We need a motorized single-arm equatorial telescope mount on a low pier, for amateur astrophotographers with small observatories. They run it from indoors all night and expect it to follow the sky across the meridian without stopping. Plan on 60 a year. It has to carry 8 kg with one telescope, or 13 kg with two kept parallel (8 and 5 kg). The main telescope has a Vixen dovetail bar, with its tube axis 110 mm above the bar's seat. The second comes with its own clamp, held by four M5 screws on a 40 mm circle, with its tube axis 60 mm from that face.

It should work at latitudes from 20° to 65°. Polar alignment is done remotely too, at least 4° either way in both directions. Besides tracking at the star rate, it should slew at 3° a second. A guide camera corrects slow drift, but it can't cope with a dead zone when the motion reverses. The user must be able to free both telescope axes by hand to balance the load. One person carries the mount in, so keep it under 18 kg without telescopes, with the feet inside an 800 mm circle. Expect dew and frost, but no rain.

The controller box already exists and should hang on the mount. It drives four-wire stepper motors through leads with RJ11 plugs good for 1.5 A, on 15 V for tracking and 12 V for alignment. Its clamp takes two M6 screws 20 mm apart. Leads to the moving parts must not snag while it tracks.

**Design reasoning**

**What the sky and two telescopes ask for**

The mount turns about four axes: azimuth and altitude to find the pole, then RA and DEC to follow the sky. The hard case is 13 kg at 20° latitude, where the polar axis lies low and reaches far north of the pier. Reversal without a dead zone decides the drives.

**1. A wide, low tripod under an offset pivot**

The altitude pivot stands 133 mm south of the pier's centre, so the telescopes come back over the feet. At 20° with both telescopes, I estimate the centre of mass 60 mm north of centre. With feet at 325 mm radius, the nearest line between two feet passes 325 × cos 60° = 162 mm from centre. Feet at half that radius would leave only 81 mm. Three feet also cannot rock on an uneven floor.

The legs are 20 mm plate, recessed to a 6 mm web and pierced by three windows to save mass. They are screwed between two 187 mm flanges.

**2. Two short arms joined by brackets**

A one-piece arm would be stiffer, but its balance would be fixed. I use two hollow arms, each 74 mm wide and 50 mm high, joined by two 13 mm side brackets. Three pairs of holes and brackets that turn over give six balance positions.

In the position drawn, the main telescope gives 80 N × 90 mm = 7.2 N m about the polar axis. The second gives 50 N × 215 mm = 10.8 N m the other way, and the arms add about 4 N m to that. The remainder is about 7.6 N m, of which 5.6 N m acts at 42° latitude and 7.1 N m at 20°. Turning the brackets over and using the third pair brings the DEC arm 38 mm nearer the polar axis, which takes off about 6 N m.

**3. Belts all the way, in both arms**

A worm wheel that fits the arm has a radius of about 28 mm. There, 0.01 mm of tooth play is a dead zone of 74 arcsec. Tensioned toothed belts need no such gap to run.

- **Ratio:** 58/18 × 54/16 × 80/16 × 80/16 = 272. Three stages would give 54, and 0.05 N m × 54 = 2.7 N m is too little.
- **Torque:** 0.05 N m × 272 = 13.6 N m, about 12 after losses. The drives are rated at 6 N m.
- **Last belt:** 6 N m / 27.7 mm = 217 N, against a working pull of 400 N. It is 20 mm wide for that reason.
- **Runout:** 0.01 mm at the motor pinion moves a star 1.5 arcsec over 317 s, slowly enough for the guider.

The large wheels are PA6-GF30. The small pinions are cut on their stainless axles, except the motor's, which is bought in aluminium.

**4. Every belt tightened with its bearings in place**

Each axle runs in a carrier that slides 1 mm either way and is clamped from above. The motor plate has slots too. Belts are set from the slow end to the motor, with the cover off. The cover therefore carries no bearing. A dowelled bridge holds the upper main bearing instead.

**5. A hollow RA shaft**

Leads outside the arm would have to loop round it and could catch. The shaft's 14 mm bore passes an RJ11 plug, which needs about 12 mm. Split grommets line both ends afterwards.

The shaft is 25 mm stainless in two tapered roller bearings, back to back. At 20° it carries about 46 N m at the front bearing: 46,000 N mm / 1,380 mm³ = 33 MPa. Stainless 303 yields at about 240 MPa, so strength is ample. Stiffness is the limit, because the 24 mm up to the arm's first bearing bends by about 1 arcmin.

**6. Clutches that let go for balancing**

The RA wheel is keyed to the shaft, and the arm walks round it. A slit block squeezes a 40 mm drum on the shaft, and a brass pad adds drag. On DEC, a similar block grips the drive sleeve. I estimate 16 N m on RA and 17 N m on DEC, above the motor's 12 N m stall, so the motor gives way first.

The DEC shaft ties saddle and hub together, so both telescopes swing as one.

**7. Screws for polar alignment**

- **Altitude:** an M10 x 1 screw drives a brass tongue 52 mm below the pivot. The tongue has three places 15° apart, and ±13° of screw travel in each gives 15° to 70°. One place would need about twice the screw travel. At 20° the load is about 49 N m, or roughly 1 kN on the nut. That takes about 1 N m at the screw. The motor gives 0.06 × 19 × 30/16 = 2.1 N m before losses. With a lead angle of 2° against about 6° of friction, the fine thread holds without power.
- **Azimuth:** two opposed push screws would have to be driven together. One M8 x 1 screw with a nut astride a fixed post pushes both ways. The base disc slides on a 1 mm acetal ring. At an assumed friction of 0.2, 250 N × 0.2 × 74 mm = 3.7 N m, against 14 N m rated. The rest is for the clamping nuts.

**8. Leads and sockets**

RA and DEC leads enter at the rear of the RA shaft and leave at the arm's face. One goes to a socket there, the other to the DEC arm. The alignment motors have two sockets in the south cross block. A small board behind each socket joins it to the motor's plug.

**Making 60 a year**

- **Milled 6061-T6:** legs, cheeks, blocks, arm cases, covers, brackets and carriers. Castings would need patterns or dies for 60 sets. Pockets have corner radii that a cutter can leave.
- **Turned:** flanges, discs, caps, necks, shafts and drums. Running seats are cut in one chucking where they must agree.
- **Turned and hobbed:** wheels and pinions.
- **Laser-cut, some bent:** controller bracket, azimuth motor bracket, motor plates, clutch cover and slip ring.
- **Sintered PA12:** the two drive covers.
- **Bought:** motors, belts, motor pinions, bearings, feet, star knobs, sockets, polar scope and fasteners.

Most outer aluminium is anodised and the turned steel parts are stainless, because of dew. The side brackets, hub, controller bracket, clutch levers, scope plate and inner fittings are left bare.

**Order of assembly**

1. Legs between the flanges, then feet, fixed plate, pivot, post and slip ring.
2. Near cheek on the base disc, then both alignment drives, RA housing, pin and far cheek.
3. Base onto the pier, with its three nuts set evenly.
4. Each arm on the bench: neck, motor, axles with belts, carriers, output wheel and bridge. Tighten the belts and fit the cover.
5. RA arm into the housing. From the rear: drum, shim, cone, rear drum and lock nut, then cap and clutch.
6. Brackets and DEC arm, then saddle and polar scope.

For service, the RA cover comes off once the DEC arm is removed, and the DEC cover once the saddle and its clutch block are off. The axle bearings stay in place.

**Check against the brief**

- **8 kg with one telescope:** met on torque, at about 3 N m on RA against 6 N m rated.
- **13 kg with two:** met on torque only with the brackets set for balance: (7.6 − 6) × cos 20° = 1.5 N m. The position drawn needs 7.1 N m at 20°, over the 6 N m rating. Clearance of real tubes is to be tested. How parallel they stay has to be worked out from the DEC shaft's flats and bending.
- **Latitude 20° to 65°:** met, 15° to 70°.
- **Remote alignment of 4°:** met on travel, ±5° in azimuth and at least 4° about every required latitude. Whether the clamping nuts' friction stays within the 14 N m has to be worked out.
- **Across the meridian:** met by the mount itself, with ±180° of RA travel; clearance of real tubes from the pier is to be tested.
- **Telescope seats:** met, with a saddle for the Vixen bar and four M5 threads on a 40 mm circle in the hub.
- **Star rate:** a full step is 12 arcsec, so smoothness rests on the controller's microsteps; to be tested.
- **3° a second:** the motor turns at 136 rpm; to be tested under load.
- **No dead zone:** not shown yet. The belts' teeth have about 0.1 mm each side in their grooves; whether tension keeps them from shifting has to be worked out, then tested when guiding.
- **Both axes freed by hand:** met, by two levers and a knob. Clutch grip is to be tested.
- **Under 18 kg:** the aim is 16 kg, but I estimate that the parts add up to about 17.1 kg, which leaves 0.9 kg for two brakes; to be weighed.
- **Feet inside 800 mm:** met, 690 mm over the pads.
- **Dew and frost:** close covers but few seals; to be tested.
- **Controller and leads:** met for the motors, but not for brakes. The box hangs on its bracket, which has two M6 clearance holes 20 mm apart, and the RA and DEC leads run through the shaft. No motor is set above 0.8 A a phase, and the plugs bear 1.5 A.

Weak spots:

- There are no encoders or limit switches. The controller must stop the mount at ±180° and before a tube strikes; whether it can is a question for the buyer.
- The azimuth nut has 0.03 mm of play on its post, which is 2.3 arcmin, so each alignment must end from the same side.
- A stalled motor loads the last belt to 433 N and the second from the motor to about 48 N, over their working pulls of 400 N and 35 N. Before release, the current must come down from 0.55 A to about 0.40 A, for a stall at 8.8 N m after losses, which puts 35 N on the second.
- The RA arm's last-belt screw lies under a bracket, so that belt is set on the bench.

The gravest one: holding the telescopes when power fails is missed. An unbalanced load can then drive the belts backwards, and up to 13 kg of telescopes can swing down onto someone at the mount. The RA and DEC drives each need a brake that grips without power and holds 7.1 N m at its axis, but slips before 9.7 N m, so that it loads no belt over its working pull. Through 272 to 1, 7.1 N m is 0.026 N m at the motor's shaft. Losses help a brake there, so it must slip by 9.7 × 12/13.6 / 272 = 0.031 N m. The model has no such brake. Three things have to be worked out before release:

- **Type:** a brake that slips within those limits, cold and damp included.
- **Room:** the cover leaves only 0.5 mm over the motor's pinion, so arm and cover must change around it.
- **Supply:** the motor takes all four contacts of its socket, so the brake needs its own wires through the RA shaft and a supply that drops out with the motor's.

design.py (build123d, millimetres) builds the pieces and their assembly, and ends with product, the parts list, where each made piece names the folder of its shop programs. Its other words: bodies: what moves as one, the first standing still; joins: how the copies of a body hold; joints: a tree, each at 0 in the pose drawn; loops: pins that close a linkage; couples: gears, screws, belts and cables; followers: pushed along until they touch; springs: their two ends; cables: drawn only; order: each copy with the way it comes from, and how far; show: about six seconds of the product at work; along: threaded on before the wire is fixed; yearly: how many are made in a year; spec: the ratings, loads, sizes and flows of such a product; drives: what moves each axis; tools: tool points with their payload; unit: two parts of one bought reducer or screw. Part 1 of 4:

FILE: design.py
"""Single-arm equatorial telescope mount on a low pier: belt drives in RA and DEC, screw drives in altitude and azimuth."""

import math
from collections import namedtuple
from functools import cache

from build123d import *


# ---------------------------------------------------------------- pose
AZIMUTH, LATITUDE, HOUR_ANGLE = 1, 42, 2

# ---------------------------------------------------------------- general
EDGE, LEAD = 0.8, 0.4  # chamfer of outer edges, lead-in of seats and spigots
SLIP, PRESS, SEAT = 0.04, 0.03, 0.01  # taken off a shaft that slides, added to one that is pressed, and the grip of a bearing's seat
PITCH = {2.5: 0.45, 3: 0.5, 4: 0.7, 5: 0.8, 6: 1, 8: 1.25}
CORE = {2.5: 2.05, 3: 2.5, 4: 3.3, 5: 4.2, 6: 5, 8: 6.8}
CLEAR = {2.5: 2.9, 3: 3.4, 4: 4.5, 5: 5.5, 6: 6.6, 8: 9}
HEAD_D = {2.5: 4.5, 3: 5.5, 4: 7, 5: 8.5, 6: 10, 8: 13}
SINK_D = {3: 6.1, 4: 7.6, 5: 9.2, 6: 11, 8: 14}
KEY_AF = {2.5: 2, 3: 2.5, 4: 3, 5: 4, 6: 5, 8: 6}
BEARING = {"696": (6, 15, 5), "626": (6, 19, 6), "6804": (20, 32, 7), "6204": (20, 47, 14), "6005": (25, 47, 12), "6808": (40, 52, 7)}

# ---------------------------------------------------------------- pier
FOOT_R, FOOT_D, FOOT_H, FOOT_STUD = 325, 40, 19, 34
LEG_ANGLES = (60, 180, 300)
LEG_Z, LEG_H, LEG_T, LEG_WEB = 29, 139, 20, 6
LEG_ROOT, LEG_KNEE, LEG_ANKLE, LEG_TIP, LEG_TIP_H = 63, 93, 307, 336, 22
LEG_RIM, LEG_WINDOW_RIM = 6, 14
LEG_WINDOWS = ((82, 130), (148, 196), (214, 282))
LEG_HOLES = ((314, 9), (78, 9), (78, 126))
LEG_SCREWS = (70, 86)
FLANGE_D, FLANGE_HOLE, BOTTOM_T, TOP_T = 187, 48, 13, 10
PIER_HOLES = ((21, 36), (-21, -36), (-42, 12), (-42, -12), (0, 61), (0, -61), (-19, 71), (-19, -71))
HOLDER_X, HOLDER_KNOB, HOLDER_W, HOLDER_NECK, HOLDER_H, HOLDER_T = (18, 80), 38, 56, 30, 70, 4
HOLDER_PLAN = ((HOLDER_X[0], HOLDER_W / 2, 4), (48, HOLDER_W / 2), (66, HOLDER_NECK / 2), (HOLDER_X[1], HOLDER_NECK / 2))
HOLDER_HOLES = (40, 60)  # for the controller's dovetail clamp

# ---------------------------------------------------------------- base; heights count from the base disc's top
DISC_D, PLATE_T, RING_T, DISC_T = 170, 19, 1, 15
PLATE_Z = LEG_Z + LEG_H + TOP_T
DISC_TOP = PLATE_Z + PLATE_T + RING_T + DISC_T
PLATE_SCREW_R = 42
STUD_R, STUD_ANGLES, STUD_SWING = 74, (78, 180, 282), 6
RELIEF_X, RELIEF_Y, RELIEF_DEEP = -15, 51, 5
PIN_D, BUSH_D, BUSH_L, PRESS_DEEP = 16, 18, 12, 14  # both pivots
POST_D, POST_R, POST_ANGLE, POST_H = 10, 44.5, 192, 9.7
GAP, CHEEK_T = 58, 20
CHEEK_Y = GAP / 2 + CHEEK_T
PIVOT_X, PIVOT_Z, CHEEK_R = 133, 147, 32
NOSE_X, NOSE_H, CHEEK_SLOPE, CHEEK_LEAN, HEEL_X = -59, 28, 15, 10.5, 64
CHEEK_SCREWS = (-4, 44)
DOWEL_D, DOWEL_IN, DISC_DOWELS, BLOCK_DOWELS = 4, 5, (-14, 54), (85, 102)  # blind; they line up disc, cheeks and cross blocks
NORTH_X, SOUTH_X, BLOCK_T, BLOCK_TOP, BLOCK_SCREWS, BLOCK_THREAD = 100, 158.5, 13, 119, (76, 111), 8.5
NOSE_BLOCK_X, NOSE_SCREW_Z, NOSE_BLOCK_T, NOSE_BLOCK_H = -22.5, 18, 12, 32
NOSE_ARCH_W, NOSE_ARCH_H = 9, 27.5
AZ_X, AZ_Z, AZ_BEARING_DEEP = -43.5, 15, 13
AZ_MOTOR_Y, AZ_MOTOR_Z, AZ_BELT_Y, BRACKET_T = 6.5, 23, 13.5, 2
AZ_BRACKET_SIZE = (44, 44, 22)  # wide, tall, foot
AZ_BRACKET_SCREWS = ((-15, 22.5), (15, 22.5))  # x from the motor's axis
AZ_COVER_END, AZ_COVER_SCREWS, AZ_COVER_SEAT = -13, 22, 38
ALT_MOTOR_Z, ALT_BELT_X = 67, 79.5
ALT_COVER_W, ALT_COVER_H, ALT_COVER_DEEP, ALT_COVER_Z, ALT_COVER_SCREWS = 56, 66, 24, 84, 19
AZ_LEAD_D, ALT_LEAD_D, LEAD_PITCH, JOURNAL_D = 8, 10, 1, 6  # both alignment screws
AZ_THREAD, AZ_FLAT, NUT_THREAD, ALT_JOURNAL, ALT_FLAT = (-28, 9), 21, 9, 34, 21
AZ_NUT_W, AZ_NUT_L, AZ_NUT_TOP, AZ_GRIP_Z = 22, 28, 10, 7  # the nut grips the post's tip only, close under the screw
AZ_LEAF, AZ_SLIT, AZ_HINGE, AZ_HINGE_Z, AZ_SPREAD_Z = 4, 2.5, 1.5, -10, 6.8  # its split end
THRUST_D, THRUST_T, PLAIN_D, PLAIN_L = 14, 5, 10, 6  # at the altitude screw's south end, where the telescope's weight pushes it
NUT_L, TONGUE_TIP, PRONG_Y, TONGUE_SCREWS = 20, 10, (7.1, 17), 23
TONGUE_ANGLE, TONGUE_STEP = 142, 15  # on the housing's boss; three places give 15 to 70 degrees of latitude
TONGUE_PIN_D, TONGUE_PIN_IN = 4, 3  # takes the shear off the tongue's screws
TONGUE_LEAN = TONGUE_ANGLE + LATITUDE - 180
SOCKET_Y, SOCKET_Z = 21.5, 58

# ---------------------------------------------------------------- RA housing; z along the polar axis, x away from the pivot
POLAR_OFFSET, HOUSING_R, HOUSING_FRONT, HOUSING_REAR = 72, 47, 33, -34
BOSS_R, SKIRT_FRONT, SKIRT_REAR = 32, -56, -45
BOSS_Y = GAP / 2 - 1 - SLIP  # between the flanges of the bushes
CAP_T, CAP_SCREW_R, CAP_PILOT, CAP_SPIGOT, CAP_BORE, FRONT_CAP_D = 4, 42, 51, 1.5, 45, 91
TAPER_D, TAPER_T, TAPER_CUP, CUP_SHOULDER, FRONT_CUP_Z, REAR_CUP_Z = 47, 15, 11.5, 40, 17, -18  # two 32005 back to back
SHIM_T = 0.5  # in front of the rear cone; picked at assembly to preload both bearings
SHAFT_D, SHAFT_BORE, SHAFT_COLLAR, SPACER_D, FRONT_DRUM_D = 25, 14, 28, 30, 36
DRUM_D, REAR_DRUM_L, LOCK_NUT_T = 40, 14.5, 7  # both main clutches squeeze a drum of this size
CLUTCH_W, CLUTCH_T, CLUTCH_COVER_T, CLUTCH_HOLE, CLUTCH_SCREWS = 58, 17, 2, 20, 21
CLAMP_Y, CLAMP_THREAD, SLIT_X, SLIT_W, HINGE_T, HINGE_R = 24.5, 15, 5, 1.5, 3.8, 4.2  # both clamps
FRONT_LEVER_Z, REAR_LEVER_Z, LEVER_STALK = 10, -47, 16
LEVER_L, LEVER_T, LEVER_NUT_T, PAD_D, PAD_L = 24, 5, 3, 4.9, 10
PIN_FLAT, PIN_SCREW_L = 0.8, 20
SCALE_R, INDEX_ANGLE = 35, 65

# ---------------------------------------------------------------- both arms; z from the neck's side, the motor toward -x
ARM_W, ARM_H, CASE_H, WALL = 74, 50, 39, 8
FLOOR, WELL_FLOOR, WELL_Y, PLATFORM_X, PLATFORM_Z, CEILING = 2.5, 6, 22, -13, 18.5, 41.5
SKIRT, LID_Z, LID_END, LID_BOSS = 2, 47.5, -126, 8.4  # the cover's hollow over the belt train
RA_ARM_Z, RA_ARM_L, DEC_ARM_L = 71, 187, 202
DEC_Z, DEC_X = 335, -105
NECK_D, NECK_H, NECK_SPIGOT = 72, 26, 54
NECK_SCREW_R, NECK_SCREW_ANGLES = 30, (36, 108, 252, 324)
NECK_LIP, NECK_SPRING = 2, 2.5  # a wave spring under the neck's bearing preloads both main bearings
DOVETAIL_W, DOVETAIL_ANGLE, DOVETAIL_TOP, DOVETAIL_BOTTOM, DOVETAIL_STARTS = 36, 14, 5, 7, (4, 9)  # the lower one clears the cheeks at 15 degrees of latitude
RA_HOLES, RA_HOLE_Z = (-2, -21, -40, -96, -115, -134), 26  # three pairs and a bracket that turns over: six balance positions
DEC_HOLES, DEC_HOLE_Z = (-83, -194), 18
DEC_UNDER_HOLES = (-65, -176)
RA_COVER_SCREWS = ((31.5, 31.5), (-84, 32), (-181.5, 31.5))
DEC_COVER_SCREWS = ((-14, 32), (-84, 32), (-195, 31.5))
DOWELS = ((-132, 33), (-172, -33))
TENSION_X, RA_TENSION_Z, DEC_TENSION_Z, TENSION_L, TENSION_TIP = -38, 34, 31, 16, 1.5
JACK_X, JACK_Y, LEVEL_AT, LEVEL_D, CABLE_HOLE = -162, 9, (-134, -18), 12, 18
JACK_W, JACK_L, JACK_H = 11.6, 13, 16  # RJ11 6P4C, upright
BOARD_W, BOARD_ENDS, BOARD_T, BOARD_SCREWS, ARM_SPACER, BASE_SPACER = 14, (-15, 23), 1.6, 11, 8, 5
JACK_PINS = ((-1.53, -1.27), (-0.51, 1.27), (0.51, -1.27), (1.53, 1.27))
HEADER_X, HEADER_PINS = 16.5, (-3, -1, 1, 3)  # JST PH

# ---------------------------------------------------------------- belt train of each arm: 58/18 x 54/16 x 5 x 5 = 272 to 1
# pitch line over the tips; belt's back over the pitch line; a groove's half width at the tips, depth, and half width at the root; half a belt tooth
Form = namedtuple("Form", "pitch over back groove tooth")
GT2 = Form(2, 0.254, 0.376, (0.66, 0.78, 0.36), ((0.56, 0), (0.25, 0.62)))  # grooves with hobbed flanks and a flat root
GT3 = Form(3, 0.381, 0.889, (1.04, 1.2, 0.58), ((0.92, 0), (0.4, 1.1)))
HTD3 = Form(3, 0.381, 0.8, (1.05, 1.25, 0.6), ((0.88, 0), (0.42, 1.08)))
# teeth of wheel, pinion and belt; the belt's width; underside and face of both pulleys
Stage = namedtuple("Stage", "form wheel pinion belt width z face")
LAST = Stage(GT3, 58, 18, 69, 20, 19.7, 20.4)  # pulls 217 N at 6 N m; works at 400 N
THIRD = Stage(GT3, 54, 16, 63, 9, 9.4, 9.5)  # 72 N; 145 N with its five teeth in mesh
SECOND = Stage(GT2, 80, 16, 88, 12, 19.7, 12.5)  # 22 N; 35 N
FIRST = Stage(GT2, 80, 16, 88, 6, 33, 7)  # 4 N; 17 N
TRAIN = (LAST, THIRD, SECOND, FIRST)
FLANGE_T, WIDE_FLANGE, SMALL_FLANGE = 0.8, 19.5, 13.5  # each belt runs between a loose flange and the next wheel's boss
AXLE_D, AXLE_LOW, AXLE_HIGH, AXLE_FLOAT = 8, 8.3, 41.2, 0.2  # the knurled seat; the faces of the inner rings
OUTPUT_SEAT, OUTPUT_SHOULDER, OUTPUT_Z, OUTPUT_GRIP, MAIN_Z = 42, 44, 21, 0.08, 40.5
KEY_W, KEY_L, KEY_Z, KEY_DEEP, KEY_HIGH = 5, 12, 32, 3, 2.3
# Each axle runs in a carrier of its own, which slides along the arm and is clamped from above; x from the axle.
TAKE_UP = 1  # each way, of every slot that tightens a belt
CARRIER_X, CARRIER_Y, CARRIER_ARC, CARRIER_Z, CARRIER_TOP = (-9.5, 22), 25, 31.2, 41.4, 47.2
CARRIER_FOOT, CARRIER_SCREWS, CLAMP_Z, LIP_END, LIP_Y, LIP_Z = 2, (10.5, 31.8), 44, 12.5, 26.6, 37.5
STRUT_AT, STRUT_D, STRUT_TIP, SHOE_TOP, TENSION_PIN, TENSION_PIN_D = (17, 25.9), 6, 3.5, 8, (0, 20), 6
BRIDGE_R, BRIDGE_RING, BRIDGE_END, BRIDGE_TOP, BRIDGE_LIP = 29.8, 29, -8, 48.6, 48.5  # holds the upper main bearing
BRIDGE_SCREW_R, BRIDGE_SCREW_ANGLES, BRIDGE_DOWEL_ANGLES = 32, (0, 97, -97), (48, -48)
MOTOR_W, MOTOR_HOLES, MOTOR_PILOT, MOTOR_Z, MOTOR_PLATE_T, MOTOR_PLATE_SCREWS = 42.3, 31, 22, 23, 2.5, (12, 25)  # NEMA 17

# ---------------------------------------------------------------- side brackets, saddle, hub, polar scope
BRACKET_THICK, BRACKET_ROUND, BRACKET_REAR = 13, 3, 81
BLOCK_Z, BLOCK_W, BLOCK_H, BLOCK_CORNER, BLOCK_FLANGE = 53, 60, 15.5, 5, 8.5
DEC_CLAMP_Z, DEC_KNOB_STALK, BLOCK_FIXING, SADDLE_PILOT, SADDLE_PILOT_H = 10.5, 3, 22, 36, 3
DEC_SHAFT_D, DEC_HEAD_D, DEC_HEAD_T, DEC_SPACER_D, DEC_SPACER_L, DEC_SHAFT_TOP, FLANGE_SCREW_Z = 20, 24, 3, 23.6, 28, 74.5, 72.3
SADDLE_FLOOR, SADDLE_H, VIXEN_W, SADDLE_SCREWS, JAW_L, JAW_T, JAW_GUIDES = 8, 20, 44, (22, 13), 32, 6, 11
SADDLE_WALL, SADDLE_BOSS, KNOB_Z, JAW_SOCKET, GUIDE_SUNK = 34, 43, 14, 2, 6
SPRING_D, SPRING_WIRE, SPRING_L = 5, 0.4, 5
HUB_D, HUB_H, HUB_RECESS, HUB_HOLES_R, HUB_TURN = 56, 23, 5, 20, 58
SCOPE_X, SCOPE_Y, SCOPE_Z = -88, -104, 147
SCOPE_RING_D, SCOPE_RING_L, SCOPE_PLATE_D, SCOPE_PLATE_T, SCOPE_SCREW_R, SCOPE_BORE, SCOPE_THREAD, SCOPE_PLAY = 54, 18, 51, 3, 21, 31, 22, 3.4
SCOPE_SEAT, SCOPE_GAP, SCOPE_CORD, SCOPE_GROOVE, SCOPE_SUNK, SCOPE_DOWELS = 24, 0.8, 2.5, 1.3, 12, (170, 196)
SCOPE_FOOT_W, SCOPE_FOOT_H, SCOPE_FOOT_END, SCOPE_FOOT_SCREWS = 16, 17, 215, (186, 206)

UP, DOWN = (Align.CENTER, Align.CENTER, Align.MIN), (Align.CENTER, Align.CENTER, Align.MAX)
CUT = Mode.SUBTRACT


# ================================================================ geometry of the drives
def polar(r, angle):
    return r * math.cos(math.radians(angle)), r * math.sin(math.radians(angle))


def tan(angle):
    return math.tan(math.radians(angle))


def both_sides(points):
    return [(x, side * y) for x, y in points for side in (1, -1)]


def symmetric(corners):
    """Half an outline and its mirror image in the x axis."""
    return [*corners, *[(x, -y, *radius) for x, y, *radius in corners[::-1]]]


def square(pitch):
    return both_sides([(pitch / 2, pitch / 2), (-pitch / 2, pitch / 2)])


def pitch_r(form, teeth):
    return form.pitch * teeth / (2 * math.pi)


def tip_r(form, teeth):
    return round(pitch_r(form, teeth) - form.over, 2)


def belt_legs(wheels):
    """Anticlockwise round wheels (x, y, pitch radius): for each, the heading that the belt comes with, its wrap and the run that follows."""
    runs = []
    for (x0, y0, r0), (x1, y1, r1) in zip(wheels, wheels[1:] + wheels[:1]):
        far = math.hypot(x1 - x0, y1 - y0)
        runs.append((math.atan2(y1 - y0, x1 - x0) - math.asin((r1 - r0) / far), math.sqrt(far**2 - (r1 - r0) ** 2)))
    return [(wheel, before[0], (after[0] - before[0]) % math.tau, after[1]) for wheel, before, after in zip(wheels, runs[-1:] + runs, runs)]


def belt_point(legs, s, out):
    """The point s along the pitch line and so far outside it."""
    for (x, y, r), heading, wrap, run in legs:
        on = min(s, r * wrap)
        if s <= r * wrap + run + 1e-6:
            a = heading + on / r
            return x + (r + out) * math.sin(a) + (s - on) * math.cos(a), y - (r + out) * math.cos(a) + (s - on) * math.sin(a)
        s -= r * wrap + run


def belt_length(legs):
    return sum(wheel[2] * wrap + run for wheel, _, wrap, run in legs)


def pair(stage, distance):
    return [(0, 0, pitch_r(stage.form, stage.wheel)), (-distance, 0, pitch_r(stage.form, stage.pinion))]


def centres(stage):
    """The distance at which its belt is tight."""
    slack, taut = pitch_r(stage.form, stage.wheel), stage.form.pitch * stage.belt / 2
    for _ in range(40):
        middle = (slack + taut) / 2
        if belt_length(belt_legs(pair(stage, middle))) < stage.form.pitch * stage.belt:
            slack = middle
        else:
            taut = middle
    return round(middle, 2)


def pinion_turn(stage):
    """A belt with an odd number of teeth has a gap at the pinion's far point."""
    return stage.belt % 2 * 180 / stage.pinion


# Every belt is tightened by slots: those of an arm from the slow end to the motor, with the cover off and all bearings in place.
*AXLES, MOTOR_X = [-sum(map(centres, TRAIN[: k + 1])) for k in range(len(TRAIN))]
ALT, AZ = Stage(HTD3, 30, 16, 42, 9, 0, 10.3), Stage(GT2, 36, 16, 90, 6, 0, 7)
ALT_CENTRES, AZ_CENTRES = centres(ALT), centres(AZ)
ALT_Z = ALT_MOTOR_Z + ALT_CENTRES
TONGUE_R = round((PIVOT_Z - ALT_Z) / math.cos(math.radians(TONGUE_LEAN)), 2)
ALT_NUT_X = PIVOT_X - TONGUE_R * math.sin(math.radians(TONGUE_LEAN))
AZ_BELT_ANGLE = math.degrees(math.asin((AZ_MOTOR_Z - AZ_Z) / AZ_CENTRES))
AZ_MOTOR_X = AZ_X + polar(AZ_CENTRES, AZ_BELT_ANGLE)[0]
POST_X, POST_Y = polar(POST_R, POST_ANGLE - AZIMUTH)


# ================================================================ features, cut at the current locations along -z
def drill(d, depth):
    Cylinder(d / 2, depth, align=DOWN, mode=CUT)


def seat(d, depth):
    """A bore with its lead-in."""
    drill(d, depth)
    Cone(d / 2, d / 2 + LEAD, LEAD, align=DOWN, mode=CUT)


def bearing_seat(size, depth, through):
    """The outer ring slides in; the floor touches no other ring."""
    outside = BEARING[size][1]
    seat(outside + SEAT, depth)
    drill(outside - 2, through)


def reamed(d, depth):
    """A blind hole for a dowel, drilled a little deeper."""
    drill(d, depth)
    drill(round(d) - 0.2, depth + 0.6)


def tapped(d, depth):
    """A blind thread, drilled two and a half pitches deeper."""
    drill(d, depth)
    drill(CORE[d], round(depth + 2.5 * PITCH[d], 1))


def counterbored(d, depth, sunk):
    drill(CLEAR[d], depth)
    drill(SINK_D[d], sunk)


def countersunk(d, depth):
    drill(CLEAR[d], depth)
    Cone(CLEAR[d] / 2, 1.12 * d, 1.12 * d - CLEAR[d] / 2, align=DOWN, mode=CUT)


def facing(normal, *points):
    """Locations on a face that looks along normal."""
    return Locations(*[Plane(origin=p, z_dir=normal).location for p in points])


def on_top(z, points):
    return facing((0, 0, 1), *[(x, y, z) for x, y in points])


def under(z, points):
    return facing((0, 0, -1), *[(x, y, z) for x, y in points])


def rims(part, *which):
    """The outer edges of the lowest (0) or highest (-1) face."""
    faces = part.faces().filter_by(Plane.XY).group_by(Axis.Z)
    return [edge for k in which for face in faces[k] for edge in face.outer_wire().edges()]


def rounded(corners):
    """A face through corners (x, y) or (x, y, radius)."""
    with BuildSketch() as shape:
        Polygon(*[c[:2] for c in corners], align=None)
        for x, y, radius in (c for c in corners if len(c) == 3):
            fillet(shape.vertices().sort_by_distance((x, y, 0))[0], radius)
    face = shape.sketch.face()
    return face if face.normal_at().Z > 0 else -face


def turned(profile):
    """Revolves a half section (radius, z) about z."""
    revolve(Face(Wire.make_polygon([(r, 0, z) for r, z in profile])), Axis.Z)


def sleeve(inside, outside, low, high, edge=LEAD):
    """The half section of a ring or, with no inside, a pin, chamfered outside."""
    return [(inside / 2, low), (outside / 2 - edge, low), (outside / 2, low + edge), (outside / 2, high - edge), (outside / 2 - edge, high), (inside / 2, high)]


def toothed(form, teeth, z, face):
    """A pulley's rim and all within it, up from z; a groove lies on +x."""
    r, (mouth, depth, root) = tip_r(form, teeth), form.groove
    groove = rounded([(0, mouth), (-depth, root), (-depth, -root), (0, -mouth), (1, 0)])
    with BuildSketch(Plane.XY.offset(z)) as rim:
        Circle(r)
        with PolarLocations(r, teeth):
            add(groove, mode=CUT)
    extrude(rim.sketch, amount=face)


def keyway(d, z):
    """In the +x side of a shaft."""
    with BuildSketch(Plane.YZ.offset(d / 2 - KEY_DEEP)) as slot, Locations((0, z)):
        SlotOverall(KEY_L, KEY_W, rotation=90)
    extrude(slot.sketch, amount=KEY_W, mode=CUT)


def hub_keyway(d):
    Box(d / 2 + KEY_HIGH, KEY_W, 4 * ARM_H, align=(Align.MIN, Align.CENTER, Align.CENTER), mode=CUT)


def clamp(width, height, z, slit):
    """Makes a square block a clamp: its +y half is fixed, and a screw from +x draws the other two quarters together, each on a thin hinge."""
    with on_top(height, [(0, 0)]):
        drill(DRUM_D + SLIP, height)
    with on_top(height, [(side * (width / 2 - HINGE_T - HINGE_R), 0) for side in (1, -1)]):
        drill(2 * HINGE_R, height)
    with facing((1, 0, 0), (width / 2, -CLAMP_Y, z)):
        drill(CLEAR[6], width / 2 - SLIT_X)
    with facing((1, 0, 0), (SLIT_X, -CLAMP_Y, z)):
        tapped(6, CLAMP_THREAD)
    if slit:
        with Locations((SLIT_X, 0, 0)):
            Box(SLIT_W, width, height, align=(Align.CENTER, Align.MAX, Align.MIN), mode=CUT)


def arc_slot(radius, angle, swing, width, z, depth):
    with BuildSketch(Plane.XY.offset(z)) as slot:
        SlotArc(Edge.make_circle(radius, start_angle=angle - swing, end_angle=angle + swing), width)
    extrude(slot.sketch, amount=depth, dir=(0, 0, -1), mode=CUT)


def tick(plane, angle, start, length):
    """An engraved radial line, 0.3 deep."""
    x, y = polar(1, angle)
    line = plane.location * Plane(origin=(start * x, start * y, 0.2), z_dir=(x, y, 0)).location
    with BuildPart(mode=Mode.PRIVATE) as groove:
        Cylinder(0.5, length, align=UP)
        with Locations((0, 0, 0), (0, 0, length)):
            Sphere(0.5)
    add(line * groove.part, mode=CUT)


# ================================================================ pier
def leg_top(r, rim=0):
    """The height of the leg's sloping edge, or of a line that far inside it."""
    slope = (LEG_H - LEG_TIP_H) / (LEG_ANKLE - LEG_KNEE)
    return LEG_TIP_H + (LEG_ANKLE - r) * slope - rim * math.hypot(1, slope)


def leg_reach(height, rim):
    return LEG_KNEE + (leg_top(LEG_KNEE, rim) - height) * (LEG_ANKLE - LEG_KNEE) / (LEG_H - LEG_TIP_H)


def make_leg():
    sill, lintel = 15, 111
    (a0, a1), (b0, b1), (c0, _) = LEG_WINDOWS
    with BuildPart() as leg:
        with BuildSketch(Plane.XY.offset(-LEG_T / 2)):
            add(rounded([(LEG_ROOT, 0), (LEG_TIP, 0), (LEG_TIP, LEG_TIP_H), (LEG_ANKLE, LEG_TIP_H, 10), (LEG_KNEE, LEG_H), (LEG_ROOT, LEG_H)]))
        extrude(amount=LEG_T)
        chamfer(rims(leg, 0, -1), EDGE)
        recess = rounded([(71, 19, 6.5), (95, 19, 5), (95, LEG_RIM, 6.5), (leg_reach(LEG_RIM, LEG_RIM), LEG_RIM, 9), (leg_reach(117, LEG_RIM), 117, 10), (71, 117, 9)])
        for side in (1, -1):
            extrude(Pos(0, 0, side * LEG_WEB / 2) * recess, amount=LEG_T, dir=(0, 0, side), mode=CUT)
        for window in (
            [(a0, 31, 8), (103, 31, 8), (103, sill, 7), (a1, sill, 9), (a1, leg_top(a1, LEG_WINDOW_RIM + 2), 9), (leg_reach(lintel, LEG_WINDOW_RIM + 2), lintel, 9), (a0, lintel, 9)],
            [(b0, sill, 9), (b1, sill, 9), (b1, leg_top(b1, LEG_WINDOW_RIM), 9), (b0, leg_top(b0, LEG_WINDOW_RIM), 10)],
            [(c0, sill, 9), (leg_reach(sill, LEG_WINDOW_RIM), sill, 10), (c0, leg_top(c0, LEG_WINDOW_RIM), 10)],
        ):
            extrude(rounded(window), amount=LEG_T, both=True, mode=CUT)
        with on_top(LEG_T / 2, LEG_HOLES):
            drill(6, LEG_T)
        with facing((0, 1, 0), (FOOT_R, LEG_TIP_H, 0)):
            drill(8, LEG_TIP_H)  # M8 for the foot
        with facing((0, -1, 0), *[(r, 0, 0) for r in LEG_SCREWS]):
            tapped(5, 11)
        with facing((0, 1, 0), *[(r, LEG_H, 0) for r in LEG_SCREWS]):
            tapped(5, 13)
    return leg.part


LEG_SCREW_PLACES = [polar(r, angle) for angle in LEG_ANGLES for r in LEG_SCREWS]
PLATE_SCREW_PLACES = [polar(PLATE_SCREW_R, angle + 60) for angle in LEG_ANGLES]


def make_bottom_flange():
    with BuildPart() as flange:
        turned(sleeve(FLANGE_HOLE, FLANGE_D, 0, BOTTOM_T, EDGE))
        with under(0, LEG_SCREW_PLACES):
            counterbored(5, BOTTOM_T, 6)
        with on_top(BOTTOM_T, PIER_HOLES):
            drill(CLEAR[6], BOTTOM_T)
        with on_top(BOTTOM_T, [(HOLDER_KNOB, 0)]):
            drill(5, BOTTOM_T)  # M5
    return flange.part


def make_top_flange():
    with BuildPart() as flange:
        turned(sleeve(0, FLANGE_D, 0, TOP_T, EDGE))
        with on_top(TOP_T, [(0, 0)]):
            seat(FLANGE_HOLE, TOP_T)
        with on_top(TOP_T, LEG_SCREW_PLACES):
            counterbored(5, TOP_T, 5.5)
        with on_top(TOP_T, PLATE_SCREW_PLACES):
            drill(CLEAR[8], TOP_T)
    return flange.part


def make_controller_bracket():
    """The controller's box clamps to its upright."""
    (start, end), t = HOLDER_X, HOLDER_T
    with BuildPart() as bracket:
        with BuildSketch(Plane.XZ) as side:
            Polygon((start, 0), (end, 0), (end, HOLDER_H), (end - t, HOLDER_H), (end - t, t), (start, t), align=None)
            fillet(side.vertices().sort_by_distance((end, 0, 0))[0], 2 * t)
            fillet(side.vertices().sort_by_distance((end - t, t, 0))[0], t)
        extrude(amount=HOLDER_W / 2, both=True)
        extrude(rounded(symmetric(HOLDER_PLAN)), amount=HOLDER_H, mode=Mode.INTERSECT)
        with on_top(t, [(HOLDER_KNOB, 0)]):
            drill(CLEAR[5], t)
        with facing((1, 0, 0), *[(end, 0, z) for z in HOLDER_HOLES]):
            drill(CLEAR[6], t)
    return bracket.part


# ================================================================ azimuth
STUD_PLACES = [polar(STUD_R, angle) for angle in STUD_ANGLES]


def make_fixed_plate():
    r, spigot = DISC_D / 2, (FLANGE_HOLE - SLIP) / 2
    with BuildPart() as plate:
        turned([(0, -3), (spigot - LEAD, -3), (spigot, LEAD - 3), (spigot, 0), (r - 4, 0), (r - 4, 2), (r - EDGE, 2), (r, 2 + EDGE), (r, PLATE_T - EDGE), (r - EDGE, PLATE_T), (0, PLATE_T)])
        with on_top(PLATE_T, [(0, 0)]):
            seat(PIN_D, PRESS_DEEP)
        with on_top(PLATE_T, [polar(POST_R, POST_ANGLE)]):
            seat(POST_D, PRESS_DEEP)
            drill(POST_D - 0.2, PRESS_DEEP + 0.5)
        with on_top(PLATE_T, STUD_PLACES + PLATE_SCREW_PLACES):
            drill(8, PLATE_T)  # M8
    return plate.part


def make_slip_ring():
    with BuildPart() as ring:
        with BuildSketch():
            Circle(DISC_D / 2 - 2)
            Circle(STUD_R - 9, mode=CUT)
            with Locations(*STUD_PLACES):
                Circle(4.2, mode=CUT)
        extrude(amount=RING_T)
    return ring.part


def make_azimuth_pivot():
    fast, free = (PIN_D + PRESS) / 2, (PIN_D - SLIP) / 2
    with BuildPart() as pin:
        turned([(0, -PRESS_DEEP), (fast - LEAD, -PRESS_DEEP), (fast, LEAD - PRESS_DEEP), (fast, -1), (free, 0), (free, BUSH_L - LEAD), (free - LEAD, BUSH_L), (0, BUSH_L)])
    return pin.part


def make_azimuth_post():
    with BuildPart() as post:
        turned(sleeve(0, POST_D + PRESS, -PRESS_DEEP, RING_T + DISC_T + POST_H))
    return post.part


AZ_BRACKET_PLACES = [(AZ_MOTOR_X + x, y) for x, y in AZ_BRACKET_SCREWS]
CHEEK_SCREW_PLACES = both_sides([(x, GAP / 2 + CHEEK_T / 2) for x in CHEEK_SCREWS])
DISC_DOWEL_PLACES = [(x, -GAP / 2 - CHEEK_T / 2) for x in DISC_DOWELS]


def make_base_disc():
    with BuildPart() as disc:
        turned(sleeve(0, DISC_D, -DISC_T, 0, EDGE))
        for side in (1, -1):
            extrude(rounded([(RELIEF_X, side * RELIEF_Y, 7), (RELIEF_X, side * 100), (-100, side * 100), (-100, side * RELIEF_Y)]), amount=RELIEF_DEEP, dir=(0, 0, -1), mode=CUT)
        with under(-DISC_T, [(0, 0)]):
            seat(BUSH_D, DISC_T)
        for angle in STUD_ANGLES:
            arc_slot(STUD_R, angle, STUD_SWING, CLEAR[8], 0, DISC_T)
        arc_slot(POST_R, POST_ANGLE, STUD_SWING, POST_D + 2, 0, DISC_T)
        with under(-DISC_T, CHEEK_SCREW_PLACES):
            counterbored(6, DISC_T, 7)
        with on_top(0, AZ_BRACKET_PLACES):
            tapped(4, 8)
        with on_top(0, DISC_DOWEL_PLACES):
            reamed(DOWEL_D - 2 * SEAT, DOWEL_IN)
    return disc.part


def nose_top(x):
    return NOSE_H + (x - NOSE_X) * tan(CHEEK_SLOPE)


INDEX_TICK = (Plane(origin=(PIVOT_X, PIVOT_Z, CHEEK_T)), INDEX_ANGLE, CHEEK_R - 6, 4)
CHEEK_HOLES = [(x, z) for x in (NORTH_X, SOUTH_X) for z in BLOCK_SCREWS] + [(NOSE_BLOCK_X, NOSE_SCREW_Z)]


@cache
def make_near_cheek():
    """Lies on its inner face; y is up."""
    rear, lean = PIVOT_X + CHEEK_R, tan(CHEEK_LEAN)
    crown_x, crown_z = (a + b for a, b in zip((PIVOT_X, PIVOT_Z), polar(CHEEK_R, 180 - CHEEK_LEAN)))
    elbow_x = (crown_x - lean * (crown_z - nose_top(0))) / (1 - lean * tan(CHEEK_SLOPE))
    with BuildPart() as cheek:
        with BuildSketch():
            add(rounded([(NOSE_X, 0), (HEEL_X, 0), (rear, (rear - HEEL_X) * tan(CHEEK_SLOPE), 23), (rear, PIVOT_Z), (crown_x, crown_z), (elbow_x, nose_top(elbow_x), 18), (NOSE_X, NOSE_H, 10)]))
            with Locations((PIVOT_X, PIVOT_Z)):
                Circle(CHEEK_R)
        extrude(amount=CHEEK_T)
        chamfer(rims(cheek, 0, -1), EDGE)
        for pocket in (
            [(3, 8, 6.5), (37, 8, 6.5), (37, nose_top(37) - 7, 6.5), (3, nose_top(3) - 7, 6.5)],
            [(51, 8, 6.5), (HEEL_X, 8), (146, 30, 6.5), (146, 122, 6.5), (112, 122, 6.5), (112, nose_top(112) - 14, 10), (51, nose_top(51) - 7, 6.5)],
        ):
            extrude(rounded(pocket), amount=CHEEK_T / 2, mode=CUT)
        with under(0, [(PIVOT_X, PIVOT_Z)]):
            seat(BUSH_D, BUSH_L + 1)
        with on_top(CHEEK_T, CHEEK_HOLES):
            counterbored(5, CHEEK_T, 7)
        with on_top(CHEEK_T, [(AZ_X, AZ_Z)]):
            seat(BEARING["696"][1] - SEAT, AZ_BEARING_DEEP)
            drill(12, CHEEK_T)
        with facing((0, -1, 0), *[(x, 0, CHEEK_T / 2) for x in CHEEK_SCREWS]):
            tapped(6, 14)
        with facing((0, -1, 0), *[(x, 0, CHEEK_T / 2) for x in DISC_DOWELS]):
            reamed(DOWEL_D + 3 * SEAT, DOWEL_IN + 0.5)
        with under(0, [(x, z) for x in (NORTH_X, SOUTH_X) for z in BLOCK_DOWELS]):
            reamed(DOWEL_D + 3 * SEAT, DOWEL_IN + 0.5)
        tick(*INDEX_TICK)
    return cheek.part


def make_far_cheek():
    with BuildPart() as cheek:
        add(mirror(make_near_cheek(), Plane.XY, mode=Mode.PRIVATE))
    return cheek.part


def block_sides():
    """Two dowels clock a cross block on the near cheek; one in each block places the far cheek."""
    for side, dowels in ((-1, BLOCK_DOWELS), (1, BLOCK_DOWELS[:1])):
        with facing((0, side, 0), *[(0, side * GAP / 2, z) for z in BLOCK_SCREWS]):
            tapped(5, BLOCK_THREAD)
        with facing((0, side, 0), *[(0, side * GAP / 2, z) for z in dowels]):
            reamed(DOWEL_D - 2 * SEAT, DOWEL_IN)


def make_nose_block():
    """Bridges the azimuth belt, so that it lifts out over it."""
    with BuildPart() as block:
        Box(NOSE_BLOCK_T, GAP, NOSE_BLOCK_H - 1, align=UP)
        with BuildSketch(Plane.YZ), Locations((AZ_BELT_Y, 0)):
            RectangleRounded(NOSE_ARCH_W, 2 * NOSE_ARCH_H, 3.2)
        extrude(amount=NOSE_BLOCK_T, both=True, mode=CUT)
        with facing((0, -1, 0), (0, -GAP / 2, NOSE_SCREW_Z - 1)):
            tapped(5, BLOCK_THREAD)
        with facing((0, 1, 0), (0, GAP / 2, NOSE_SCREW_Z - 1)):
            drill(5, GAP / 2 - AZ_BELT_Y)  # M5
        with on_top(NOSE_BLOCK_H - 1, both_sides([(0, AZ_COVER_SCREWS)])):
            tapped(3, 7)
    return block.part


def make_azimuth_screw():
    """Along z from the middle between the cheeks; the pulley sits on its flat."""
    r, lead, shoulder, end = JOURNAL_D / 2, AZ_LEAD_D / 2, CHEEK_Y - AZ_BEARING_DEEP, AZ_THREAD[1]
    with BuildPart() as screw:
        turned([(0, -CHEEK_Y), (r - 0.6, -CHEEK_Y), (r, 0.6 - CHEEK_Y), (r, -shoulder), (lead, -shoulder), (lead, end - LEAD), (lead - LEAD, end), (r, end), (r, CHEEK_Y - 0.6), (r - 0.6, CHEEK_Y), (0, CHEEK_Y)])
        with Locations((r - 0.5, 0, AZ_FLAT)):
            Box(2, JOURNAL_D, 7, align=(Align.MIN, Align.CENTER, Align.CENTER), mode=CUT)
    return screw.part


AZ_SLIT_Y, AZ_RELIEF_D = AZ_NUT_L / 2 - AZ_LEAF - AZ_SLIT, 4
AZ_RELIEF_Y = AZ_NUT_L / 2 - AZ_HINGE - AZ_RELIEF_D / 2


def make_azimuth_nut(slit=True):
    """Astride the post; the disc, just under it, keeps it from turning and rocking. A set screw spreads its split end until the thread has no play."""
    gap, end = 0.1, AZ_NUT_L / 2
    with BuildPart() as nut:
        with Locations((0, 0, gap - AZ_Z)):
            Box(AZ_NUT_W, AZ_NUT_L, AZ_Z + AZ_NUT_TOP - gap, align=UP)
        with Locations((0, 0, -AZ_Z)):
            Box(AZ_NUT_W, POST_D + 2 * PRESS, POST_H + 0.3, align=UP, mode=CUT)
            Box(AZ_NUT_W, POST_D + 1, AZ_GRIP_Z, align=UP, mode=CUT)
        with facing((0, 1, 0), (0, end, 0)):
            drill(AZ_LEAD_D, AZ_NUT_L)  # M8 x 1
        with facing((1, 0, 0), (AZ_NUT_W / 2, AZ_RELIEF_Y, AZ_HINGE_Z)):
            drill(AZ_RELIEF_D, AZ_NUT_W)
        with facing((0, 1, 0), (0, end, AZ_SPREAD_Z)):
            drill(3, AZ_LEAF)  # M3
        if slit:
            with Locations((0, AZ_SLIT_Y, AZ_HINGE_Z)):
                Box(AZ_NUT_W, AZ_SLIT, AZ_NUT_TOP - AZ_HINGE_Z, align=(Align.CENTER, Align.MIN, Align.MIN), mode=CUT)
    return nut.part


def make_azimuth_motor_bracket():
    """Origin under the motor's axis, on its flange; the slots tighten the belt."""
    t, wide, tall, foot = BRACKET_T, *AZ_BRACKET_SIZE
    with BuildPart() as bracket:
        with BuildSketch(Plane.YZ) as side:
            Polygon((0, 0), (foot, 0), (foot, t), (t, t), (t, tall), (0, tall), align=None)
            fillet(side.vertices().sort_by_distance((0, 0, 0))[0], 2 * t)
            fillet(side.vertices().sort_by_distance((t, t, 0))[0], t)
        extrude(amount=wide / 2, both=True)
        with facing((0, 1, 0), (0, t, AZ_MOTOR_Z)):
            drill(MOTOR_PILOT + 0.3, t)
            with Locations(*square(MOTOR_HOLES)):
                drill(CLEAR[3], t)
        with BuildSketch(), Locations(*[(x, y - AZ_MOTOR_Y) for x, y in AZ_BRACKET_SCREWS]):
            SlotCenterToCenter(2 * TAKE_UP, CLEAR[4])
        extrude(amount=t, mode=CUT)
    return bracket.part


def make_azimuth_cover():
    wall, wide = 2, GAP - 0.6
    with BuildPart() as cover:
        for inside, radius, mode in ((0, 10, Mode.ADD), (wall, 10 - wall, CUT)):
            drop = inside / math.cos(math.radians(CHEEK_SLOPE))
            side = rounded([(NOSE_X + inside, 0.5 - inside), (AZ_COVER_END + inside, 0.5 - inside), (AZ_COVER_END + inside, nose_top(AZ_COVER_END + inside) - drop), (NOSE_X + inside, nose_top(NOSE_X + inside) - drop, radius)])
            extrude(Plane.XZ * side, amount=wide / 2, both=True, mode=mode)
        with on_top(AZ_COVER_SEAT, both_sides([(NOSE_BLOCK_X, AZ_COVER_SCREWS)])):
            Cylinder(5.5, AZ_COVER_SEAT - NOSE_BLOCK_H, align=DOWN)
            Cylinder(3.5, 5, align=UP, mode=CUT)
            drill(CLEAR[3], AZ_COVER_SEAT - NOSE_BLOCK_H)
    return cover.part


# ================================================================ altitude
GEARBOX_W, GEARBOX_PILOT, GEARBOX_HOLE_R, GEARBOX_L, GEARBOX_WEB, ALT_MOTOR_L = 28, 16, 11, 35, 4, 32  # NEMA 11 with its planetary gearbox
GEARBOX_HOLES = [polar(GEARBOX_HOLE_R, angle) for angle in range(0, 360, 90)]
GEARBOX_SCREWS = both_sides([(0, GEARBOX_HOLE_R)])  # the two that a key reaches beside the belt
KNOB_D, KNOB_L, KNOB_STEM, KNOB_BORE, KNOB_DEEP, KNOB_SCREW_Z = 15, 30, 14, 5.1, 13, 6
ALT_COVER_PLACES = both_sides([(ALT_COVER_Z, ALT_COVER_SCREWS)])
PIN_FLAT_X = PIN_D / 2 - PIN_FLAT


def make_north_block():
    """The gearbox slides in its slots to tighten the altitude belt."""
    face, low = BLOCK_T / 2, ALT_MOTOR_Z - 17.5
    with BuildPart() as block:
        with Locations((0, 0, low)):
            Box(BLOCK_T, GAP, BLOCK_TOP - low, align=UP)
        block_sides()
        with facing((1, 0, 0), (face, 0, ALT_Z)):
            seat(BEARING["626"][1] - SEAT, BEARING["626"][2])
            drill(15, BLOCK_T)
        for width, depth, places in ((GEARBOX_W + 0.4, BLOCK_T - GEARBOX_WEB, [(0, 0)]), (GEARBOX_PILOT + 0.1, BLOCK_T, [(0, 0)]), (CLEAR[3], BLOCK_T, GEARBOX_SCREWS)):
            with BuildSketch(Plane.YZ.offset(face)), Locations(*[(y, ALT_MOTOR_Z) for _, y in places]):
                SlotCenterToCenter(2 * TAKE_UP, width, rotation=90)
            extrude(amount=-depth, mode=CUT)
        with facing((-1, 0, 0), *[(-face, y, z) for z, y in ALT_COVER_PLACES]):
            tapped(3, 7)
    return block.part


def make_south_block():
    face, low = BLOCK_T / 2, SOCKET_Z - 16
    with BuildPart() as block:
        with Locations((0, 0, low)):
            Box(BLOCK_T, GAP, BLOCK_TOP - low, align=UP)
        block_sides()
        with facing((-1, 0, 0), (-face, 0, ALT_Z)):
            seat(THRUST_D + 0.3, THRUST_T)
            drill(PLAIN_D - 2 * SEAT, BLOCK_T)
        with BuildSketch(Plane.YZ):
            with Locations((0, ALT_MOTOR_Z)):
                RectangleRounded(GEARBOX_W + 0.6, GEARBOX_W + 0.6 + 2 * TAKE_UP, 3.2)
            with Locations((SOCKET_Y, SOCKET_Z), (-SOCKET_Y, SOCKET_Z)):
                RectangleRounded(JACK_W + 0.4, JACK_L + 0.4, 2.2)
        extrude(amount=face, both=True, mode=CUT)
        with facing((-1, 0, 0), *[(-face, y, SOCKET_Z + z) for y in (SOCKET_Y, -SOCKET_Y) for z in (BOARD_SCREWS, -BOARD_SCREWS)]):
            tapped(3, 7)
    return block.part


def make_altitude_screw():
    """Along z from the north block's inner face."""
    r, free, span, end = (JOURNAL_D + SEAT / 2) / 2, (JOURNAL_D - SLIP) / 2, SOUTH_X - NORTH_X - BLOCK_T, SOUTH_X - NORTH_X - 0.5
    with BuildPart() as screw:
        turned([(0, -ALT_JOURNAL), (r - LEAD, -ALT_JOURNAL), (r, LEAD - ALT_JOURNAL), (r, 0), (4.3, 0), (ALT_LEAD_D / 2, 0.7), (ALT_LEAD_D / 2, span - 0.7), (4.3, span), (free, span),
                (free, end - LEAD), (free - LEAD, end), (0, end)])
        with Locations((JOURNAL_D / 2 - 0.5, 0, -ALT_JOURNAL)):
            Box(2, JOURNAL_D, ALT_FLAT, align=(Align.MIN, Align.CENTER, Align.MIN), mode=CUT)
    return screw.part


def make_altitude_nut():
    """The tongue's prongs lie in its notches and keep it from turning."""
    spine = PRONG_Y[0] - 0.1
    with BuildPart() as nut:
        Box(NUT_L, 2 * PRONG_Y[1], 14)
        for side in (1, -1):
            with Locations((0, side * (spine + 10), 0)):
                Box(TONGUE_TIP + 0.06, 20, 14, mode=CUT)
                with Locations((0, 0, 7)):
                    Box(NUT_L, 20, 3.5, align=DOWN, mode=CUT)
        with facing((1, 0, 0), (NUT_L / 2, 0, 0)):
            drill(ALT_LEAD_D, NUT_L)  # M10 x 1
    return nut.part


def make_tongue():
    """Origin on the altitude axis, which is z; it points along x."""
    seat_top = BOSS_R + 8
    with BuildPart() as tongue:
        with BuildSketch():
            add(rounded([(BOSS_R - 3, -9), (seat_top, -9), (seat_top, -3.3, 3.2), (TONGUE_R, -3.3), (TONGUE_R, 3.3), (seat_top, 3.3, 3.2), (seat_top, 9), (BOSS_R - 3, 9)]))
            with Locations((TONGUE_R, 0)):
                Circle(TONGUE_TIP / 2)
            Circle(BOSS_R, mode=CUT)
            fillet([v for v in vertices() if abs(abs(v.Y) - 3.3) < 0.01 and v.X > seat_top + 4], 3.2)
        extrude(amount=BOSS_R - 4.5, both=True)
        for low, high in ((-PRONG_Y[0], PRONG_Y[0]), (PRONG_Y[1], BOSS_Y), (-BOSS_Y, -PRONG_Y[1])):
            with Locations((seat_top, 0, low)):
                Box(30, 20, high - low, align=(Align.MIN, Align.CENTER, Align.MIN), mode=CUT)
        with facing((1, 0, 0), (seat_top, 0, TONGUE_SCREWS), (seat_top, 0, -TONGUE_SCREWS)):
            drill(CLEAR[4], 10)
        with facing((1, 0, 0), (seat_top, 0, 0)):
            drill(TONGUE_PIN_D - 2 * SEAT, 10)
    return tongue.part


def make_altitude_knob():
    """Turns the motor by hand."""
    r, stem, bore = KNOB_D / 2, KNOB_D / 2 - 1, KNOB_BORE / 2
    with BuildPart() as knob:
        turned([(bore, 0), (stem, 0), (stem, KNOB_STEM - 1), (r, KNOB_STEM), (r, KNOB_L - EDGE), (r - EDGE, KNOB_L), (0, KNOB_L), (0, KNOB_DEEP), (bore, KNOB_DEEP)])
        with facing((1, 0, 0), (stem, 0, KNOB_SCREW_Z)):
            drill(3, stem)  # M3
    return knob.part


def make_altitude_pin():
    """Slides into the housing; the set screw in the boss's front face bears on its flat."""
    end = GAP / 2 + BUSH_L
    with BuildPart() as pin:
        turned(sleeve(0, PIN_D - SLIP, -end, end))
        with Locations((PIN_FLAT_X, 0, 0)):
            Box(2, PIN_D, 10, align=(Align.MIN, Align.CENTER, Align.CENTER), mode=CUT)
    return pin.part


def make_altitude_cover():
    """Stands on its rim; x is up."""
    wall = 2
    with BuildPart() as cover:
        with BuildSketch():
            RectangleRounded(ALT_COVER_H, ALT_COVER_W, 19)
        extrude(amount=ALT_COVER_DEEP)
        fillet(rims(cover, -1), 4)
        with BuildSketch():
            RectangleRounded(ALT_COVER_H - 2 * wall, ALT_COVER_W - 2 * wall, 19 - wall)
        extrude(amount=ALT_COVER_DEEP - wall, mode=CUT)
        for side in (1, -1):
            with BuildSketch(), Locations((0, side * (ALT_COVER_SCREWS + 2))):
                SlotCenterToCenter(4, 9, rotation=90)
            extrude(amount=ALT_COVER_DEEP - wall)
        with on_top(ALT_COVER_DEEP, both_sides([(0, ALT_COVER_SCREWS)])):
            counterbored(3, ALT_COVER_DEEP, 4)
    return cover.part


# ================================================================ RA housing
SCALE_FACE = Plane(origin=(-POLAR_OFFSET, -HOUSING_R, 0), x_dir=(1, 0, 0), z_dir=(0, -1, 0))
SCALE_TICKS = [(SCALE_FACE, INDEX_ANGLE - 90 + degrees, SCALE_R, 2.5 if degrees % 10 else 4.5) for degrees in range(10, 71, 5)]
TONGUE_WAYS = [polar(1, k * TONGUE_STEP - TONGUE_ANGLE) for k in (-1, 0, 1)]
TONGUE_HOLES, TONGUE_PIN_HOLES = ([((BOSS_R * x - POLAR_OFFSET, y, BOSS_R * z), (x, 0, z)) for x, z in TONGUE_WAYS for y in row] for row in ((TONGUE_SCREWS, -TONGUE_SCREWS), (0,)))
CAP_SCREW_PLACES = [polar(CAP_SCREW_R, angle) for angle in range(30, 360, 60)]
CLUTCH_SCREW_PLACES = [(x, CLUTCH_SCREWS) for x in (CLUTCH_SCREWS, -CLUTCH_SCREWS)]  # seen from the rear
LEVER_WELL_D, LEVER_WELL, PIN_SCREW_WELL = 13, 2.5, 5

def make_ra_housing():
    pivot = -POLAR_OFFSET
    with BuildPart() as housing:
        with BuildSketch(Plane.XY.offset(HOUSING_REAR)):
            Circle(HOUSING_R)
            Rectangle(-SKIRT_FRONT, 2 * HOUSING_R, align=(Align.MAX, Align.CENTER))
        extrude(amount=HOUSING_FRONT - HOUSING_REAR)
        chamfer([e for e in rims(housing, 0, -1) if e.center().X > SKIRT_FRONT + 1], EDGE)
        with Locations((SKIRT_REAR, 0, 0)):
            Box(30, 2 * HOUSING_R, 50, align=(Align.MAX, Align.CENTER, Align.MAX), mode=CUT)
        with facing((0, 1, 0), (pivot, 0, 0)):
            Cylinder(CHEEK_R + 1.5, 2 * HOUSING_R, mode=CUT)
        with BuildSketch(Plane.XZ):  # the boss between the cheeks
            with Locations((pivot, 0)):
                Circle(BOSS_R)
            add(rounded([(-30, HOUSING_REAR + 1), (-30, BOSS_R), (pivot, BOSS_R), (pivot, -BOSS_R), (-58, -28.7), (SKIRT_REAR, -22), (SKIRT_REAR, HOUSING_REAR + 1)]))
            fillet(vertices().sort_by_distance((SKIRT_REAR, -22, 0))[0], 6.5)
        extrude(amount=BOSS_Y, both=True)
        for end, deep in ((on_top(HOUSING_FRONT, [(0, 0)]), HOUSING_FRONT - FRONT_CUP_Z), (under(HOUSING_REAR, [(0, 0)]), REAR_CUP_Z - HOUSING_REAR)):
            with end:
                seat(CAP_PILOT, CAP_SPIGOT + 0.5)
                drill(TAPER_D - 3 * SEAT, deep)
                drill(CUP_SHOULDER, HOUSING_FRONT - HOUSING_REAR)
        with on_top(HOUSING_FRONT, CAP_SCREW_PLACES):
            tapped(4, 8)
        with under(HOUSING_REAR, CAP_SCREW_PLACES + [(x, -y) for x, y in CLUTCH_SCREW_PLACES]):
            tapped(4, 8)
        with on_top(BOSS_R, [(pivot, 0)]):
            drill(CLEAR[6], PIN_SCREW_WELL)
            drill(6, BOSS_R)  # M6 for the pin's set screw
        with facing((0, 1, 0), (pivot, BOSS_Y, 0)):
            seat(PIN_D, 2 * BOSS_Y)
        for side in (1, -1):
            with facing((0, side, 0), *[(pivot + polar(20, a)[0], side * BOSS_Y, polar(20, a)[1]) for a in (-50, 0, 50, 100, 150)]):
                drill(14, 16)  # lightening
        for place, outward in TONGUE_HOLES:
            with facing(outward, place):
                tapped(4, 9)
        for place, outward in TONGUE_PIN_HOLES:
            with facing(outward, place):
                drill(TONGUE_PIN_D + 0.03, TONGUE_PIN_IN + 0.5)
                drill(TONGUE_PIN_D - 0.2, TONGUE_PIN_IN + 1)
                with Locations((0, 0, -TONGUE_PIN_IN - 1)):
                    Cone(0, TONGUE_PIN_D / 2 - 0.1, 1.15, align=DOWN, mode=CUT)
        with facing((1, 0, 0), (HOUSING_R, 0, FRONT_LEVER_Z)):
            drill(LEVER_WELL_D, LEVER_WELL)
            drill(6, HOUSING_R)  # M6 for the drag pad
        for line in SCALE_TICKS:
            tick(*line)
    return housing.part


def cap_profile(r, bore):
    """A cap's spigot and rim, on z = 0."""
    spigot = (CAP_PILOT - SLIP) / 2
    return [(bore / 2, -CAP_SPIGOT), (spigot - LEAD, -CAP_SPIGOT), (spigot, LEAD - CAP_SPIGOT), (spigot, 0), (r, 0), (r, CAP_T - EDGE), (r - EDGE, CAP_T)]


FRONT_CAP_TOP = RA_ARM_Z - NECK_H - HOUSING_FRONT - 1


def make_front_cap():
    with BuildPart() as cap:
        with BuildSketch():
            RectangleRounded(CLUTCH_W, CLUTCH_W, 6)
            Circle(CAP_BORE / 2, mode=CUT)
        extrude(amount=FRONT_CAP_TOP)
        chamfer(rims(cap, -1), EDGE)
        turned([*cap_profile(FRONT_CAP_D / 2, CAP_BORE), (CAP_BORE / 2, CAP_T)])
        with on_top(CAP_T, CAP_SCREW_PLACES):
            drill(CLEAR[4], CAP_T)
    return cap.part


def make_rear_cap():
    """Its narrow gap round the drum keeps the bearings' grease from the clamp."""
    bore = DRUM_D + 0.4
    with BuildPart() as cap:
        turned([(bore / 2, 0), (CAP_BORE / 2, 0), *cap_profile(HOUSING_R, CAP_BORE), (bore / 2, CAP_T)])
        with on_top(CAP_T, CAP_SCREW_PLACES + CLUTCH_SCREW_PLACES):
            drill(CLEAR[4], CAP_T)
    return cap.part


REAR_CLAMP_Z = HOUSING_REAR - CAP_T - REAR_LEVER_Z


def make_clutch_block(slit=True):
    """The RA clutch: 45 N on its lever hold about 13 N m, and the drag pad 3 more."""
    with BuildPart() as block:
        with BuildSketch():
            RectangleRounded(CLUTCH_W, CLUTCH_W, 1.5)
        extrude(amount=CLUTCH_T)
        clamp(CLUTCH_W, CLUTCH_T, REAR_CLAMP_Z, slit)
        with on_top(CLUTCH_T, CLUTCH_SCREW_PLACES):
            drill(CLEAR[4], CLUTCH_T)
    return block.part


def make_clutch_cover():
    with BuildPart() as cover:
        with BuildSketch():
            RectangleRounded(CLUTCH_W, CLUTCH_W, 1.5)
            Circle(CLUTCH_HOLE / 2, mode=CUT)
            with Locations(*CLUTCH_SCREW_PLACES):
                Circle(CLEAR[4] / 2, mode=CUT)
        extrude(amount=CLUTCH_COVER_T)
    return cover.part


DRUM_L, DRUM_BORE = FRONT_CUP_Z - REAR_CUP_Z - SHIM_T, SHAFT_D + 2 * SEAT
REAR_DRUM_Z = REAR_CUP_Z - TAPER_T - REAR_DRUM_L
